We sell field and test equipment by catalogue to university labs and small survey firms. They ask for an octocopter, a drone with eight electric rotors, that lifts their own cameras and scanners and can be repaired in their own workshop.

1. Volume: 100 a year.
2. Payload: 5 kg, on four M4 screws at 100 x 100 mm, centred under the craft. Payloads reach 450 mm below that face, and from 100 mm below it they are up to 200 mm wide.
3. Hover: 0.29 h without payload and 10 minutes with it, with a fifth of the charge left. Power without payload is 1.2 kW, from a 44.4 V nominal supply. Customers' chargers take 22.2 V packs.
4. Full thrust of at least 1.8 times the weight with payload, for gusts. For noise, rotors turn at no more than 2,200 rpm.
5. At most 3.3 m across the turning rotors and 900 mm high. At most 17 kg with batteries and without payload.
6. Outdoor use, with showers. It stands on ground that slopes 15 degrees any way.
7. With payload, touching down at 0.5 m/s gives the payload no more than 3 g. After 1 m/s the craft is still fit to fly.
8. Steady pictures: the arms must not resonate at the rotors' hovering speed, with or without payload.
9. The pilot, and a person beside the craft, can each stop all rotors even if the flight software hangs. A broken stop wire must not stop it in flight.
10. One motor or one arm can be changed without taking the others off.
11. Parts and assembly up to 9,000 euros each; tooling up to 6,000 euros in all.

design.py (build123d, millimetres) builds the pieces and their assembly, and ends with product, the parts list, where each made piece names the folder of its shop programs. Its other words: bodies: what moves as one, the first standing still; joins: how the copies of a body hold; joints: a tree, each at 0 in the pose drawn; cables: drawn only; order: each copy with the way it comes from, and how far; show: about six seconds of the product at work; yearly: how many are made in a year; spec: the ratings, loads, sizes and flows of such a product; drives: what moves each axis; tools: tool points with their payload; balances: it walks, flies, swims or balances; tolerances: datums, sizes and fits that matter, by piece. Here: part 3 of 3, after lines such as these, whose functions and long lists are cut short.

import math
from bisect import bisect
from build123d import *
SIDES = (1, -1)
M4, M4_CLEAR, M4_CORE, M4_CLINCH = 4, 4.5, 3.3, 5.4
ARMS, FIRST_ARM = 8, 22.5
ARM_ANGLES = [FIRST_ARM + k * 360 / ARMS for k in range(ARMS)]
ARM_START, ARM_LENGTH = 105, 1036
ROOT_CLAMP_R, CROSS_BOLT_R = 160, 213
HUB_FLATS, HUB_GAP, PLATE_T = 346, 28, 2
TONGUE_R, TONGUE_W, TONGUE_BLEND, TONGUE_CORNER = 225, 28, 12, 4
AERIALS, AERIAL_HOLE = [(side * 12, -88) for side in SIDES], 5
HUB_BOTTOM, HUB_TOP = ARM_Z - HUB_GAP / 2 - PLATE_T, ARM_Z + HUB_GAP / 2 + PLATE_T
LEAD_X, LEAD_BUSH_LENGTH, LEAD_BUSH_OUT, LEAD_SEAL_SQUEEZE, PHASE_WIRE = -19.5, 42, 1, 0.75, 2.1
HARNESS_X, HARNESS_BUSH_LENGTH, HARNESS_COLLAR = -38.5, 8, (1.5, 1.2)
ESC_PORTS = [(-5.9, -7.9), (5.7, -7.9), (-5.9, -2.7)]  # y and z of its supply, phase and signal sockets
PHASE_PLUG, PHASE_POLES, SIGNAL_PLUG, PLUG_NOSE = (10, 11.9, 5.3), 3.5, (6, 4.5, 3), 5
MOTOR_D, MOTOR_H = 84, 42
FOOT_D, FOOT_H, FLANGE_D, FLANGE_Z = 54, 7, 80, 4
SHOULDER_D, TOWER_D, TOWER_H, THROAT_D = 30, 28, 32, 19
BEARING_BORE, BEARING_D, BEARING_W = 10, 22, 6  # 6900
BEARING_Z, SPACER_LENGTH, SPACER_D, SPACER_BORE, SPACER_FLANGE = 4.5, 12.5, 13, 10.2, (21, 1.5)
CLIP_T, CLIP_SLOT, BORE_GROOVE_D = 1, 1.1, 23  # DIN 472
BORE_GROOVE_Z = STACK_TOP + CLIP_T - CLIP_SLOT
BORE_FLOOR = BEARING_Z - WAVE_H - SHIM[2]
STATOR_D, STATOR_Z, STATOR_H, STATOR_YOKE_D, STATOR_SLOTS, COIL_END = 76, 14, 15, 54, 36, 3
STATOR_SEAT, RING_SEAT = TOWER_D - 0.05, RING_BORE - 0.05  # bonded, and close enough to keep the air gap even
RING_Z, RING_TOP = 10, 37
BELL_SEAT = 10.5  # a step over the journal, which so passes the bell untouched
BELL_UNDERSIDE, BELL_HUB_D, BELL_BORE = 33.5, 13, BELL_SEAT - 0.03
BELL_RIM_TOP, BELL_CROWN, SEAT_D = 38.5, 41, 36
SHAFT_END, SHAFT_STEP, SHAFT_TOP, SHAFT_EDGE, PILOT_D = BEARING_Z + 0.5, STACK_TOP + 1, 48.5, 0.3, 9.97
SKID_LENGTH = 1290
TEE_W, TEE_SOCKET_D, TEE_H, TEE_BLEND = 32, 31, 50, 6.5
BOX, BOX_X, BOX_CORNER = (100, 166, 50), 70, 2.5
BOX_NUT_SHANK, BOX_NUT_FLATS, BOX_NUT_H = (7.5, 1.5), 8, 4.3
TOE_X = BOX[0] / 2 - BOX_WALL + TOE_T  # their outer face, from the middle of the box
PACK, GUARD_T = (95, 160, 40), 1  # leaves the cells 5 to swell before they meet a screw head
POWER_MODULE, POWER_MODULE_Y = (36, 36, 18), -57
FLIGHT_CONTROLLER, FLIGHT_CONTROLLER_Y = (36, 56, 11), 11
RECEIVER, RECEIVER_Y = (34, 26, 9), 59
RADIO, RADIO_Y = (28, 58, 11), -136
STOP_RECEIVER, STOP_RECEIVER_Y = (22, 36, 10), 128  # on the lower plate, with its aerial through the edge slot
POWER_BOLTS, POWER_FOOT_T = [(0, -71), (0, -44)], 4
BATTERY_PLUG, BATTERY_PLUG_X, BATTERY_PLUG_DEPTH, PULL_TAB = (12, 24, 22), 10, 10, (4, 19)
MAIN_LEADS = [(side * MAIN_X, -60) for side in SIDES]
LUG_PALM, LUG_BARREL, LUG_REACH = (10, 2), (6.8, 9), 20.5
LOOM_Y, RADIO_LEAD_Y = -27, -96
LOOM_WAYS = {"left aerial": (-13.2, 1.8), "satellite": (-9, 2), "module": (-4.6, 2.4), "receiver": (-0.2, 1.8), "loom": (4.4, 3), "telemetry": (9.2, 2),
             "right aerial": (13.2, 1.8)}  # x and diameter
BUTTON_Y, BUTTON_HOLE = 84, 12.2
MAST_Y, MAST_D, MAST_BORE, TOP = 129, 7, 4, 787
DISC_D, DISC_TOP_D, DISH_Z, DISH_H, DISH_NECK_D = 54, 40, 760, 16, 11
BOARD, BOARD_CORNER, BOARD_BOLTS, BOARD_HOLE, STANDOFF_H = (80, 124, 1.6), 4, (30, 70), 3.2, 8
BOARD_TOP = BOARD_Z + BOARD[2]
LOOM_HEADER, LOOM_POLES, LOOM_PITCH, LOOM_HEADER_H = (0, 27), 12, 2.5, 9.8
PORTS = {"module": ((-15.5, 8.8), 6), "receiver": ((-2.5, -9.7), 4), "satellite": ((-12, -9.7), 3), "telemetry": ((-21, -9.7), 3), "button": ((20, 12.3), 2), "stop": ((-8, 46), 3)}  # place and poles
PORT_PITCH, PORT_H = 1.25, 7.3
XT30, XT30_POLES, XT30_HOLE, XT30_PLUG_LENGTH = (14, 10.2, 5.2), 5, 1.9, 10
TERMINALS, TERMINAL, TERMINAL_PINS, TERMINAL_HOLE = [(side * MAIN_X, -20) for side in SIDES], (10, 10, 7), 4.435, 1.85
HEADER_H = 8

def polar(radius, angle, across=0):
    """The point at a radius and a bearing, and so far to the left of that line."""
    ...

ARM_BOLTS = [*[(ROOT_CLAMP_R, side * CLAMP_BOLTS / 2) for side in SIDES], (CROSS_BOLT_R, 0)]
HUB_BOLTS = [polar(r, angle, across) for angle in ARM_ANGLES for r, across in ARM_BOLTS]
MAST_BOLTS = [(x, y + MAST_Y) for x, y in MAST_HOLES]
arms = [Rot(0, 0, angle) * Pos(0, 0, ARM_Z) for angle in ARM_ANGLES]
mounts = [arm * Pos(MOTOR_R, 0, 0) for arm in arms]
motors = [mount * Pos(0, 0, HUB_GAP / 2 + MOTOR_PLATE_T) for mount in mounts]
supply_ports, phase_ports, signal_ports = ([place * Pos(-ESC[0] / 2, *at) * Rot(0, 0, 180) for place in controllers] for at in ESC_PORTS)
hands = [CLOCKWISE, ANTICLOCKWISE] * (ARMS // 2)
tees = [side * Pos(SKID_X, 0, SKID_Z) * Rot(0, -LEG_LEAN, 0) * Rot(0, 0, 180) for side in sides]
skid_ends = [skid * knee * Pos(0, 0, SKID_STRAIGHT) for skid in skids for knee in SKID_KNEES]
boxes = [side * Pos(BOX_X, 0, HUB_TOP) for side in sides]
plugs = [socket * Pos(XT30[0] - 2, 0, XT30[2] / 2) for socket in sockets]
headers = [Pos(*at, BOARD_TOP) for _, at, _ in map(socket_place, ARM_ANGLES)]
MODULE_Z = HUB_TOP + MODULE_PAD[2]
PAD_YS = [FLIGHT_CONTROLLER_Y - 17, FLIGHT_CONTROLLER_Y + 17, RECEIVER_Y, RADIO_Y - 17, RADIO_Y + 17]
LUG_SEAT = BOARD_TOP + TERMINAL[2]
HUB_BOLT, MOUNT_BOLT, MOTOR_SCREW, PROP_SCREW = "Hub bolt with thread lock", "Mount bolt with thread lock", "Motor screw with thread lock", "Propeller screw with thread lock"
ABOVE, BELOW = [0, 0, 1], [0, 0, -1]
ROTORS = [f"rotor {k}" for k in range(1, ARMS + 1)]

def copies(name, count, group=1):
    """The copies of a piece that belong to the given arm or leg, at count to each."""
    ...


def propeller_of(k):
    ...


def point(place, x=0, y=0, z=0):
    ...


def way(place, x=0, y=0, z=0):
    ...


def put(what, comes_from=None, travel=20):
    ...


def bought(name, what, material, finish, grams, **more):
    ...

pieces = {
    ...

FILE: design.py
    **bought("Grommet", "rubber grommet for a 12 mm hole, 12 x 8, 2 mm panel", "rubber", "black rubber", 0.95, flexible=True),
    **bought("Bore circlip", "bore circlip DIN 472 22 x 1, groove 23 x 1.1", "spring steel", "blackened spring steel", 1),
    **bought("Shim", "shim ring 16 x 22 x 0.5, steel, DIN 988", "steel strip, cold rolled", "steel", 0.7),
    **bought("Wave washer", "wave spring washer for bearing 608, 21.6 x 17.8 x 0.3, 30 N", "spring steel", "spring steel", 0.28, flexible=True),
    **bought("Hand pin", "slotted spring pin ISO 8752 2 x 10, heavy duty", "spring steel", "blackened spring steel", 0.15, flexible=True),
    **bought("Rib pin", "slotted spring pin ISO 8752 3 x 10, heavy duty, 6.32 kN", "spring steel", "blackened spring steel", 0.33, flexible=True),

    **bought("Box nut", "self-clinching lock nut M4 with nylon insert, for a 7.5 hole", "steel", "zinc steel", 1.5,
             threads=[{"male": False, "d": M4, "pitch": 0.7, "from": [0, 0, BOX_NUT_H], "to": [0, 0, -BOX_NUT_SHANK[1]]}]),
    **bought("Screw keeper", "retaining washer for M4, nylon, 6.5 x 0.5", "PA6", "white plastic", 0.01, flexible=True),
    **{name: {"bought": what} for name, what in {
        "Bearing outer ring": "BEARING 6900", "Bearing inner ring": "BEARING 6900", "Standoff": "STANDOFF M3x8",
        "Hub nut": "CLINCH M3", "Deck nut": "CLINCH M3", "Lid nut": "CLINCH M3", "Mount nut": "CLINCH M3", "Payload nut": "CLINCH M4",
        HUB_BOLT: "ISO7380 M3x35", MOUNT_BOLT: "ISO7380 M3x35", MOTOR_SCREW: "ISO7380 M4x10", PROP_SCREW: "ISO7380 M3x16",
        "Saddle screw with thread lock": "ISO7380 M3x6", "Inner bolt with thread lock": "ISO7380 M3x25", "Clamp screw with thread lock": "ISO4762 M3x20",
        "Housing screw with thread lock": "ISO4762 M3x20", "End screw with thread lock": "ISO7380 M4x8", "Shoe screw with thread lock": "ISO7380 M3x6", "Box screw": "ISO4762 M4x20",
        "Bracket screw with thread lock": "ISO7380 M4x16", "Rib screw with thread lock": "ISO7380 M4x10", "Pinch screw with thread lock": "ISO7380 M4x16",
        "Leg bolt": "ISO4762 M4x40", "Leg nut": "ISO10511 M4", "Skid set screw with thread lock": "ISO4026 M3x4", "Mast set screw with thread lock": "ISO4026 M3x4",
        "Board screw with thread lock": "ISO7380 M3x8", "Module screw with nylon patch": "ISO7380 M3x8", "Mast screw with thread lock": "ISO7380 M3x8",
        "Terminal screw with nylon patch": "ISO7380 M5x8", "Hatch screw with nylon patch": "ISO7380 M4x10"}.items()},
}

bodies, joins, order, cables = {"frame": []}, [], [], []


def cable(d, colour, *through):
    """A cable on the frame, through (place, point, direction) stations."""
    cables.append({"d": d, "finish": f"{colour} rubber", "through": [["frame", point(place, *at), way(place, *heading)] for place, at, heading in through]})


ALONG, SINKING, RISING = (1, 0, 0), (0, 0, -1), (0, 0, 1)
for k, (arm, mount, motor, plug, signal, supply_port, phase_port, signal_port) in enumerate(zip(arms, mounts, motors, plugs, headers, supply_ports, phase_ports, signal_ports), 1):
    inner_rings, outer_rings = copies("Bearing inner ring", 2, k), copies("Bearing outer ring", 2, k)
    clamps, motor_screws = copies("Tube clamp", 6, k), copies(MOTOR_SCREW, 4, k)
    controller_plugs = [f"Power plug-{ARMS + k}", f"Phase plug-{k}", f"Signal plug-{k}"]
    bodies[f"rotor {k}"] = [f"{name}-{k}" for name in ("Motor bell", "Magnet ring", "Motor shaft", "Hand pin", "Bearing spacer", "End washer", "End screw with thread lock", "Pressure plate")]
    bodies[f"rotor {k}"] += [propeller_of(k), *inner_rings, *copies(PROP_SCREW, 4, k)]
    joins += [[f"{a}-{k}", f"{b}-{k}", how] for a, b, how in (
        ("Motor shaft", "Motor bell", "press"), ("Hand pin", "Motor bell", "press"), ("Magnet ring", "Motor bell", "glue"), ("Motor stator", "Motor base", "glue"),
        ("Root sleeve", "Arm tube", "glue"), ("Cross spacer", "Arm tube", "glue"), ("Tube bush", "Arm tube", "glue"), ("Arm plug", "Arm tube", "press"),
        ("Thermal pad", "Controller lid", "glue"), ("Speed controller", "Thermal pad", "glue"),  # the pad's own adhesive, which peels off
        ("Power plug", "Power socket", "press"),  # sprung contacts that are parted by hand
        ("Bore circlip", "Motor base", "snap"), ("Lead seal", "Lead bush", "press"))]
    joins += [[name, f"Speed controller-{k}", "press"] for name in controller_plugs]
    joins += [[name, f"Motor shaft-{k}", "press"] for name in inner_rings]  # a transition fit, clamped by the end screw
    joins += [[outer_rings[1], f"Motor base-{k}", "glue"]]  # with retaining compound, against the circlip; the lower ring slides
    joins += [[name, f"Arm tube-{k}", "clamp"] for name in (*clamps, f"Inner saddle-{k}", f"Inner clamp-{k}")]  # bolts at 1.2 N m; a pair holds 22 N m
    joins += [[name, f"Motor plate-{k}", "press"] for name in copies("Mount nut", 4, k)] + [[name, f"Controller lid-{k}", "press"] for name in copies("Lid nut", 2, k)]
    joins += [[f"{name}-{k}", "Distribution board-1", "solder"] for name in ("Power socket", "Signal header")]
    order += [
        {"group": f"bell {k}", "steps": [put(f"Motor bell-{k}"), put(f"Motor shaft-{k}", ABOVE, 45), put(f"Hand pin-{k}", ABOVE, 12), put(f"Magnet ring-{k}", BELOW, 40)]},
        {"group": f"plate {k}", "steps": [put(f"Motor plate-{k}"), put(copies("Mount nut", 4, k), ABOVE, 5)]},
        # The bell is let down on a press, against the magnets' pull, while a drift backs the lower inner ring through the foot
        {"group": f"motor {k}", "steps": [
            put(f"Motor base-{k}"), put(f"Shim-{k}", ABOVE, 32), put(f"Wave washer-{k}", ABOVE, 32), put([outer_rings[0], inner_rings[0]], ABOVE, 32),
            put(f"Bearing spacer-{k}", ABOVE, 26), put([outer_rings[1], inner_rings[1]], ABOVE, 14), put(f"Bore circlip-{k}", ABOVE, 8), put(f"Motor stator-{k}", ABOVE, 25),
            put(f"@bell {k}", ABOVE, 36), put(f"End washer-{k}", BELOW, 8), put(f"End screw with thread lock-{k}", BELOW, 14)]},
        {"group": f"lid {k}", "steps": [put(f"Controller lid-{k}"), put(copies("Lid nut", 2, k), ABOVE, 5), put(f"Thermal pad-{k}", BELOW, 5), put(f"Speed controller-{k}", BELOW, 5)]},
        {"group": f"tube {k}", "steps": [
            put(f"Arm tube-{k}"), put(f"Root sleeve-{k}", way(arm, -1), 125), put(f"Cross spacer-{k}", ABOVE, 30), put(f"Tube bush-{k}", way(arm, -1), 10),
            put(f"Arm plug-{k}", way(arm, 1), 18), put(f"Lead bush-{k}", ABOVE, 36), put(f"Harness bush-{k}", BELOW, 10)]},
        # The mount is stacked on its plate, each clamp half set by its tenon. The finished harness is drawn in through its bush, and the motor's plug drops through the other.
        # The motor goes onto the closed mount, as it does when it is changed; the controller is plugged in the open, and the housing comes last
        {"group": f"arm {k}", "steps": [
            put(f"@plate {k}"), put(clamps[3::2], BELOW, 8), put(f"@tube {k}", BELOW, 30), put(clamps[2::2], BELOW, 16), put(f"@lid {k}", BELOW, 8),
            put(copies(MOUNT_BOLT, 4, k), BELOW, 40), put(f"@motor {k}", ABOVE, 15),
            *[{"put": motor_screws[n::2], "path": [[0, 0, -12], way(arm, y=side * 15)]} for n, side in enumerate(SIDES)],
            put(f"Lead seal-{k}", BELOW, 8), put(controller_plugs, way(arm, -1), 8),
            put(f"Controller housing-{k}", BELOW, 16), put(copies("Housing screw with thread lock", 2, k), BELOW, 24)]},
    ]
    lid_z = -HUB_GAP / 2 - PLATE_T
    for side, colour in zip(SIDES, ("black", "red")):
        cable(2.5, colour, (plug, (XT30_PLUG_LENGTH, side * XT30_POLES / 2, 0), ALONG), (arm, (ARM_START, side * 5, 0), ALONG), (arm, (CROSS_BOLT_R + 20, side * 5, 0), ALONG),
              (mount, (HARNESS_X - 9.4, side * 1.4, -1), ALONG), (mount, (HARNESS_X - 0.9, side * 1.4, -9.5), SINKING), (mount, (HARNESS_X - 0.9, side * 1.4, lid_z), SINKING),
              (supply_port, (35, ESC_PORTS[0][0] - side * 1.6 + 2, 0), (-1, 0.3, 0)), (supply_port, (XT30_PLUG_LENGTH, -side * XT30_POLES / 2, 0), (-1, 0, 0)))
    over = (plug * Pos(XT30_PLUG_LENGTH - 4, 0, 0)).position
    toward = (over - signal.position).normalized()
    cable(2, "white", (signal, (0, 0, HEADER_H), RISING), (signal, (8 * toward.X, 8 * toward.Y, HEADER_H + 8), (toward.X, toward.Y, 0)),
          (plug, (XT30_PLUG_LENGTH + 4, 0, 12), (1, 0, -0.2)), (arm, (ARM_START, 4.2, 5), ALONG), (arm, (CROSS_BOLT_R + 20, 4.2, 5), ALONG),
          (mount, (HARNESS_X - 9.4, 0, 1.7), ALONG), (mount, (HARNESS_X + 1.8, 0, -9.5), SINKING), (mount, (HARNESS_X + 1.8, 0, lid_z + 1), SINKING),
          (signal_port, (35, ESC_PORTS[2][0] + 2, -2.4), (-1, 0.4, 0)), (signal_port, (SIGNAL_PLUG[0] + 16, 0, -1), (-1, 0, 0.1)), (signal_port, (SIGNAL_PLUG[0], 0, 0), (-1, 0, 0)))
    for y in (-PHASE_POLES, 0, PHASE_POLES):
        cable(PHASE_WIRE, "black", (motor, (LEAD_X, y, STATOR_Z - 2), SINKING), (mount, (LEAD_X, y, lid_z + 1), SINKING), (phase_port, (PHASE_PLUG[0], -y, 0), (-1, 0, 0)))

for k, place in enumerate(tees, 1):
    ends = list(zip(copies("Bumper", 2, k), copies("Skid cap", 2, k), (way(end, z=1) for end in skid_ends[2 * k - 2:2 * k])))
    joins += [[f"Skid tube-{k}", f"Skid tee-{k}", "glue"], [f"Skid tee-{k}", f"Leg tube-{k}", "clamp"], [f"Leg tube-{k}", f"Skid tee-{k}", "glue"],
              [f"Tee pad-{k}", f"Skid tee-{k}", "glue"], [f"Leg tube-{k}", f"Leg bracket-{k}", "glue"]]
    joins += [join for bumper, cap, _ in ends for join in ([bumper, f"Skid tube-{k}", "press"], [cap, f"Skid tube-{k}", "glue"])]
    # The tee is set on a flat table, leaning at its angle, with the skid's bow upright
    order.append({"group": f"leg {k}", "steps": [
        put(f"Skid tube-{k}"), put(f"Skid tee-{k}", ends[1][2], SKID_LENGTH / 2 + TEE_W),
        put(f"Tee pad-{k}", BELOW, 5), put(f"Tee shoe-{k}", way(place, z=-1), 36), put(copies("Shoe screw with thread lock", 2, k), way(place, x=-1), 10),
        put(f"Skid set screw with thread lock-{k}", way(place, x=-1), 8),
        *[put(bumper, out, 55) for bumper, _, out in ends], *[put(cap, out, 18) for _, cap, out in ends],
        put(f"Leg tube-{k}", way(place, z=1), 40), put(f"Pinch screw with thread lock-{k}", way(place, y=1), 26)]})

BOARD_PARTS = ["Loom header-1", "Module header-1", "Receiver header-1", "Button header-1", *copies("Supply header", 3), *copies("Main terminal", 2)]
DECK_NUTS, LOWER_PINS, UPPER_PINS = copies("Deck nut", len(MAST_BOLTS + POWER_BOLTS)) + copies("Box nut", 4), copies("Rib pin", 4), copies("Rib pin", 4, 2)
joins += [[name, "Lower plate-1", "press"] for name in copies("Hub nut", len(HUB_BOLTS)) + copies("Standoff", 4) + copies("Payload nut", 4) + LOWER_PINS]
joins += [[name, "Upper plate-1", "press"] for name in DECK_NUTS + UPPER_PINS]
joins += [[name, f"Leg rib-{n}", "press"] for pins in (LOWER_PINS, UPPER_PINS) for name, n in zip(pins, (1, 2, 4, 3))]
joins += [["Loom guard-1", "Hatch-1", "glue"], ["Loom seal-1", "Loom guard-1", "press"]] + [[name, "Lower plate-1", "glue"] for name in (*copies("Receiver aerial", 2), "Stop receiver-1")]
# The pads, the battery guards and the packs are stuck on with tape, which peels off
joins += [[f"Module pad-{n}", "Hatch-1" if y > RADIO_LEAD_Y else "Upper plate-1", "glue"] for n, y in enumerate(PAD_YS, 1)]
joins += [[f"Module pad-{n}", f"{unit}-1", "glue"] for n, unit in enumerate(["Flight controller"] * 2 + ["Radio receiver"] + ["Telemetry radio"] * 2, 1)]
joins += [[f"Battery guard-{k}", name, "glue"] for k in (1, 2) for name in (f"Battery-{k}", *copies("Battery pad", 3, k))]
joins += [[f"Battery-{k}", f"Battery box-{k}", "glue"] for k in (1, 2)] + [[f"Screw keeper-{n}", f"Box screw-{n}", "press"] for n in range(1, 5)]
joins += [[name, f"Battery box-{k}", "glue"] for k in (1, 2) for name in copies("Ear sleeve", 2, k)]
joins += [[name, "Power module-1", "press"] for name in copies("Battery plug", 2)]  # sprung contacts that are parted by hand
joins += [[name, "Distribution board-1", "solder"] for name in BOARD_PARTS]
joins += [["Mast-1", "Mast foot-1", "glue"], ["Antenna dish-1", "Mast-1", "glue"], ["Satellite receiver-1", "Antenna dish-1", "glue"], ["Antenna cap-1", "Antenna dish-1", "snap"]]

EACH_ARM = range(1, ARMS + 1)
LOWER_ROOTS, UPPER_ROOTS = ([copies("Tube clamp", 6, k)[half] for k in EACH_ARM] for half in (0, 1))
order += [
    {"group": "board", "steps": [put("Distribution board-1"), put(copies("Power socket", ARMS) + copies("Signal header", ARMS) + BOARD_PARTS, ABOVE, 10)]},
    *[{"group": f"pack {k}", "steps": [
        put(f"Battery box-{k}"), put(copies("Ear sleeve", 2, k), ABOVE, 14), put(copies("Screw keeper", 2, k), BELOW, 12),
        put(f"Battery-{k}", BELOW, 52), put(f"Battery guard-{k}", BELOW, 12), put(copies("Battery pad", 3, k), BELOW, 14)]} for k in (1, 2)],
    {"group": "mast", "steps": [
        put("Mast foot-1"), put("Mast-1", ABOVE, 25), put("Mast set screw with thread lock-1", [0, 1, 0], 8),
        put("Antenna dish-1", ABOVE, 12), put("Satellite receiver-1", ABOVE, 10), put("Antenna cap-1", ABOVE, 10)]},
    {"group": "deck", "steps": [put("Upper plate-1"), put(DECK_NUTS, BELOW, 5), put("Grommet-1", ABOVE, 8), put("Stop button-1", ABOVE, 26), put("Button nut-1", BELOW, 25)]},
    {"group": "hatch", "steps": [put("Hatch-1"), put("Loom guard-1", ABOVE, 6)]},
    put("Lower plate-1"), put(copies("Hub nut", len(HUB_BOLTS)), BELOW, 5), put(copies("Standoff", 4), BELOW, 12), put(copies("Payload nut", 4), ABOVE, 5),
    put(copies("Inner saddle", ARMS), ABOVE, 10), put(copies("Saddle screw with thread lock", 2 * ARMS), BELOW, 10),
    put(copies("Inner clamp", ARMS), ABOVE, 10), put(copies("Clamp screw with thread lock", 2 * ARMS), ABOVE, 26),
    put(copies("Leg rib", 4), ABOVE, 10), put(LOWER_PINS, BELOW, 14), put(copies("Leg bracket", 2), BELOW, 10), put(copies("Bracket screw with thread lock", 8), BELOW, 20),
    put("@board", ABOVE, 30), put(copies("Board screw with thread lock", 4), ABOVE, 12), put(copies("Receiver aerial", 2), BELOW, 8), put("Stop receiver-1", ABOVE, 50),
    *[step for k, place in enumerate(tees, 1) for step in (
        put(f"@leg {k}", way(place, z=-1), 55), put(f"Leg bolt-{k}", way(place, y=1), 45), put(f"Leg nut-{k}", way(place, y=-1), 10))],
    # The hub is closed empty, with its clamp bolts slack. Each arm is pushed in and hangs on its cross bolt; the clamps are tightened last, with the motors on a levelling jig
    put(LOWER_ROOTS, ABOVE, 10), put(UPPER_ROOTS, ABOVE, 20), put("@deck", ABOVE, 24),
    put([name for k in EACH_ARM for name in copies(HUB_BOLT, len(ARM_BOLTS), k)[:-1]] + copies("Inner bolt with thread lock", 2 * ARMS), ABOVE, 40),
    put(UPPER_PINS, ABOVE, 14), put(copies("Rib screw with thread lock", 4), ABOVE, 14),
    *[step for k, arm in enumerate(arms, 1) for step in (put(f"@arm {k}", way(arm, 1), TONGUE_R - ARM_START + 10), put(copies(HUB_BOLT, len(ARM_BOLTS), k)[-1], ABOVE, 40))],
    *[{"put": [f"Power plug-{k}"], "path": [way(plug, PLUG_NOSE + 1), [0, 0, 8], way(plug, -15), [math.copysign(4, plug.position.X), 0, 0], [0, 0, 20]]} for k, plug in enumerate(plugs, 1)],
    # The lugs on the module's leads pass down through the plate, and are screwed to the board in the open hatch
    put("Power module-1", ABOVE, 10), put(copies("Module screw with nylon patch", 2), ABOVE, 26),
    {"put": copies("Main lug", 2), "path": [[0, 0, 3], [0, 5, 0], [0, 0, 20]]}, put(copies("Terminal screw with nylon patch", 2), ABOVE, 24),
    put("@hatch", ABOVE, 8), put(copies("Hatch screw with nylon patch", 4), ABOVE, 14), put("Loom seal-1", ABOVE, 8),
    put("@mast", ABOVE, 10), put(copies("Mast screw with thread lock", 3), ABOVE, 12),
    put(copies("Module pad", len(PAD_YS)), ABOVE, 10), put(["Flight controller-1", "Radio receiver-1", "Telemetry radio-1"], ABOVE, 15),
    *[{"put": [f"@pack {k}"], "turn": {"at": point(place, TOE_X), "axis": way(place, y=1), "angle": 15}, "path": [way(place, -2.2), [0, 0, 20]]} for k, place in enumerate(boxes, 1)],
    put(copies("Box screw", 4), ABOVE, 24),  # driven through their keepers, they stay with the boxes from now on
    *[put(propeller_of(k), ABOVE, 20) for k in EACH_ARM], put(copies("Pressure plate", ARMS), ABOVE, 10), put(copies(PROP_SCREW, 4 * ARMS), ABOVE, 20),
    put(copies("Battery plug", 2), ABOVE, 14),
]

# Supply and signals
#   44.4 V, 29 A in hover and 110 A at most: two 22.2 V packs, each on a 150 A plug, joined in series, fused and switched in the power module;
#     two 8 AWG leads with ring lugs take it to the screw terminals of the distribution board.
#     The switch blocks toward the drives only: open or closed, it leads what the rotors feed back into the packs. The bus is clamped at 82 V, and all on it bears 100 V.
#   Stop: one line on the board, past the flight controller, which the module holds high. Pulled low, it shorts the eight throttle lines, so that the controllers let their rotors coast, and opens the switch.
#     The stop button closes it to ground, so no open contact, lead or plug can stop the craft in flight; it is tried before each flight.
#     The pilot's stop, held for 0.3 s on the receiver's switched output (low without a link), sets a latch on the board, which holds until a battery plug is pulled.
#     The hand-held stop sets the same latch through the stop receiver, in the same way. Latch and receivers are fed ahead of the switch. Pulling either battery plug by its tab isolates the craft.
#   44.4 V, 13.5 A at most to each arm: a 20 A fuse on the board, an XT30 plug at each end and two 14 AWG PTFE wires inside the tube, to the speed controller.
#   Motors: 56 KV gives 0.17 N m an ampere, so full throttle is 2200 rpm at 12.3 A; the flight controller caps the throttle at 44.4 V over the packs' voltage, so that full packs (50.4 V) turn them no faster. The speed controller's limit is 13.5 A, or 2.3 N m. Three 16 AWG PTFE leads
#     run down the lead bush to a keyed plug. No encoder (back-EMF) and no brake but the controller's. They idle at 600 rpm, below the arms' first modes, and pass these on the way up to hover.
#   Flight controller, 5 V 0.5 A, twice, and either carries it: 5.3 V 3 A from the module, ahead of its switch, with the sensor's lead to its first power input;
#     5.2 V 1 A from a converter of its own on the board, through the latched 12-pole loom to the second.
#   Accessories, 5 V 0.7 A: the module's second lead brings its 5.3 V to the board, where diodes join it with a second converter (5.2 V 1 A) for the latch and the buzzer.
#     Radio receiver, stop receiver, satellite receiver and telemetry radio each take that rail through a limiter (0.85 A) and a latched plug; their leads to the flight controller carry signals only.
#   Throttle: eight outputs of the flight controller, through the loom and the board to a twisted pair in each arm; without it a controller stops.
#   Control link: two coaxial leads from the receiver to its aerials under the hub.
# Arm harnesses and motor leads are fitted finished, with their plugs. Only the thin leads in the mast go through with bare crimp contacts, which then click into their plugs.
# The small plugs on the deck and the slack for lifting the hatch aren't drawn
HUB, AHEAD, ASTERN = Pos(0, 0, 0), (0, 1, 0), (0, -1, 0)
PORT_Z, FRONT, BACK = MODULE_Z + 7, FLIGHT_CONTROLLER_Y - FLIGHT_CONTROLLER[1] / 2, FLIGHT_CONTROLLER_Y + FLIGHT_CONTROLLER[1] / 2
BETWEEN_Z, OVER_Z, MODULE_FACE = HUB_TOP - 9, MODULE_Z + FLIGHT_CONTROLLER[2] + 2.5, POWER_MODULE_Y + POWER_MODULE[1] / 2


def hub_cable(d, colour, *through):
    cable(d, colour, *[(HUB, at, heading) for at, heading in through])


def through_hatch(name, colour, above, below):
    """A cable through its own hole in the loom seal."""
    x, d = LOOM_WAYS[name]
    hub_cable(d, colour, *above, ((x, LOOM_Y, HUB_TOP - 1), SINKING), *below)


def from_receiver(x):
    return [((x, RECEIVER_Y - 6, MODULE_Z + RECEIVER[2]), (0, -1, 0.7)), ((x, BACK - 4, OVER_Z), ASTERN)]


def at_port(name, heading):
    return (*PORTS[name][0], BOARD_TOP + PORT_H), heading


def from_controller(name):
    return [((LOOM_WAYS[name][0], FRONT, PORT_Z), ASTERN)]


for side, (x, y), (_, terminal_y), colour in zip(SIDES, MAIN_LEADS, TERMINALS, ("red", "black")):
    hub_cable(6.3, colour, ((x, terminal_y - LUG_REACH, LUG_SEAT - 1.2), ASTERN), ((x, y + 1, HUB_TOP - PLATE_T), (0, -0.23, 1)))
    for pole, lead in zip(SIDES, ("red", "black")):
        x = side * (BATTERY_PLUG_X + pole * 2.7)
        hub_cable(5, lead, ((x, POWER_MODULE_Y + BATTERY_PLUG[1] / 2, HUB_TOP + 24), AHEAD), ((x, -19, HUB_TOP + 32), (0, 1, 0.25)),
                  ((side * (BOX_X - PACK[0] / 2 + 6), -pole * 2.7, HUB_TOP + 34), (side, 0, 0)))
for side, name, (x, y) in zip(SIDES, ("right aerial", "left aerial"), AERIALS):
    through_hatch(name, "black", [*from_receiver(side * 15), ((side * 13, FRONT + 2, OVER_Z), ASTERN)],
                  [((side * 15, LOOM_Y - 9, BETWEEN_Z), (side * 0.3, -1, 0)), ((side * 15, y + 16, BETWEEN_Z - 4), (0, -1, -0.3)), ((x, y, HUB_BOTTOM + PLATE_T + 1), SINKING)])
through_hatch("loom", "grey", from_controller("loom"),
              [((3, LOOM_Y + 10, BETWEEN_Z - 2), AHEAD), ((0, LOOM_HEADER[1] - 10, BETWEEN_Z + 4.5), AHEAD), ((*LOOM_HEADER, BOARD_TOP + LOOM_HEADER_H), SINKING)])
through_hatch("satellite", "black", from_controller("satellite"),
              [((-8.5, LOOM_Y + 8, BETWEEN_Z), AHEAD), ((-11, BUTTON_Y, BETWEEN_Z), AHEAD), ((-1, MAST_Y - 8, BETWEEN_Z - 3), (0.3, 1, 0)),
               ((0.7, MAST_Y, HUB_TOP - 4), RISING), ((0.7, MAST_Y, DISH_Z + DISH_H - 3), RISING)])
through_hatch("module", "red", [((LOOM_WAYS["module"][0], MODULE_FACE, PORT_Z), AHEAD)],
              [((-5.5, LOOM_Y + 9, BETWEEN_Z - 1), AHEAD), ((-9, -7, BETWEEN_Z + 2.9), (-0.4, 1, 0)), at_port("module", SINKING)])
through_hatch("receiver", "red", [*from_receiver(0), ((0, FRONT + 2, OVER_Z), ASTERN)], [((-1, LOOM_Y + 8, BETWEEN_Z), AHEAD), at_port("receiver", SINKING)])
through_hatch("telemetry", "black", from_controller("telemetry"),
              [((5, LOOM_Y - 9, BETWEEN_Z), (-0.4, -1, 0)), ((1.2, MAIN_LEADS[0][1] + 8, BETWEEN_Z), ASTERN), ((1.2, RADIO_LEAD_Y + 8, BETWEEN_Z - 1), ASTERN),
               ((1.2, RADIO_LEAD_Y, HUB_TOP - 2), RISING), ((1.2, RADIO_Y + RADIO[1] / 2, PORT_Z), ASTERN)])
hub_cable(1.4, "red", at_port("telemetry", RISING), ((-17, -17, BETWEEN_Z + 3), (0.5, -1, 0)), ((-5, LOOM_Y - 12, BETWEEN_Z + 3), (0.4, -1, 0)),
          ((-1.2, MAIN_LEADS[0][1] + 8, BETWEEN_Z), ASTERN), ((-1.2, RADIO_LEAD_Y + 8, BETWEEN_Z - 1), ASTERN),
          ((-1.2, RADIO_LEAD_Y, HUB_TOP - 2), RISING), ((-1.2, RADIO_Y + RADIO[1] / 2, PORT_Z), ASTERN))
hub_cable(1.2, "red", at_port("satellite", RISING), ((-11.5, -2, BETWEEN_Z), AHEAD), ((-13, BUTTON_Y, BETWEEN_Z), AHEAD), ((-3, MAST_Y - 8, BETWEEN_Z - 3), (0.3, 1, 0)),
          ((-1.1, MAST_Y, HUB_TOP - 4), RISING), ((-1.1, MAST_Y, DISH_Z + DISH_H - 3), RISING))
hub_cable(2, "red", at_port("button", RISING), ((17, 21, BETWEEN_Z + 1), (-0.3, 1, 0)), ((8, BOARD[1] / 2 - 2, BETWEEN_Z - 2), (-0.3, 1, -0.2)), ((2.5, BUTTON_Y - 1.1, HUB_TOP - 20), AHEAD))
hub_cable(2.4, "red", ((15, FRONT, PORT_Z - 2), ASTERN), ((15, MODULE_FACE, PORT_Z - 2), ASTERN))
hub_cable(1.6, "black", ((0, BACK, MODULE_Z + 4), AHEAD), ((0, RECEIVER_Y - RECEIVER[1] / 2, MODULE_Z + 4), AHEAD))
x, y = PORTS["stop"][0]
hub_cable(1.6, "red", at_port("stop", RISING), ((x, y + 14, BETWEEN_Z - 3.5), AHEAD),
          ((x, STOP_RECEIVER_Y - STOP_RECEIVER[1] / 2, HUB_BOTTOM + PLATE_T + STOP_RECEIVER[2] / 2), AHEAD))


def spin(turns, roll=0):
    """All rotors so many turns on, each in its own sense; roll speeds up one side and slows the other."""
    return {name: round(360 * hand * (turns + roll * polar(1, angle)[0])) for name, hand, angle in zip(ROTORS, hands, ARM_ANGLES)}


product = {
    "name": "Octocopter drone",
    "yearly": 100,
    "pieces": pieces,
    "bodies": bodies,
    "joins": joins,
    "joints": [{"name": name, "type": "hinge", "on": "frame", "moves": name, "at": point(motor, z=STATOR_Z), "axis": ABOVE} for name, motor in zip(ROTORS, motors)],
    "drives": [{"joint": name, "by": [f"Motor stator-{k}", f"Magnet ring-{k}"], "rated": 1.2, "peak": 2.3, "speed": 13200} for k, name in enumerate(ROTORS, 1)],
    "tools": [{"on": "Lower plate-1", "at": [0, 0, HUB_BOTTOM], "payload_kg": 5}],  # its mount is screwed to the four payload nuts round this point
    "balances": True,
    "tolerances": {
        "Motor base": {"general": "ISO 2768-fH", "datums": [[FOOT_D / 2 - 1, 4, 0], [BEARING_D / 2, 0, STATOR_Z]],
                       "features": [{"at": [BEARING_D / 2, 0, STATOR_Z], "size": "H7", "ra": 0.8}, {"at": [STATOR_SEAT / 2, 0, STATOR_Z + STATOR_H / 2], "size": "h7", "position": 0.03},
                                    {"at": [(THROAT_D + BEARING_D) / 4, 0, BORE_FLOOR], "place": 0.05}, {"at": [(BEARING_D + BORE_GROOVE_D) / 4, 0, BORE_GROOVE_Z + CLIP_SLOT], "place": 0.05}]},
        "Motor shaft": {"general": "ISO 2768-fH", "datums": [[BEARING_BORE / 2, 0, STATOR_Z]],
                        "features": [{"at": [BEARING_BORE / 2, 0, STATOR_Z], "size": "js5", "ra": 0.4}, {"at": [BELL_SEAT / 2, 0, RING_TOP], "size": "js6", "ra": 0.8},
                                     {"at": [PILOT_D / 2, 0, MOTOR_H + 3], "size": "h6", "position": 0.01}]},
        "Motor bell": {"general": "ISO 2768-fH", "datums": [[SEAT_D / 2 - 1, 0, MOTOR_H], [BELL_BORE / 2, 0, BELL_UNDERSIDE]],
                       "features": [{"at": [BELL_BORE / 2, 0, BELL_UNDERSIDE], "size": "JS6", "ra": 0.8}, {"at": [RING_SEAT / 2, 0, RING_TOP - 1], "size": "h7", "position": 0.03}]},
        "Bearing spacer": {"general": "ISO 2768-fH", "datums": [[(SPACER_D + SPACER_BORE) / 4, 0, 0]], "features": [{"at": [(SPACER_D + SPACER_BORE) / 4, 0, SPACER_LENGTH], "place": 0.05}]},
        "together": [["Leg bracket", "Leg tube"], ["Lower plate", "Leg rib"], ["Upper plate", "Leg rib"]]},
    "cables": cables,
    "order": order,
    "show": [{"move": spin(1), "seconds": 1.5}, {"move": spin(5), "seconds": 1.5, "steady": True},
             {"move": spin(10, 1), "seconds": 1.5, "steady": True}, {"move": spin(15), "seconds": 1.5, "steady": True}],
    "spec": {"size": [2769, 2769, 787], "grams": 15650, "volts": 44.4, "watts": 1200, "run_hours": 0.29, "use": "outdoor", "rpm": 2200},
}
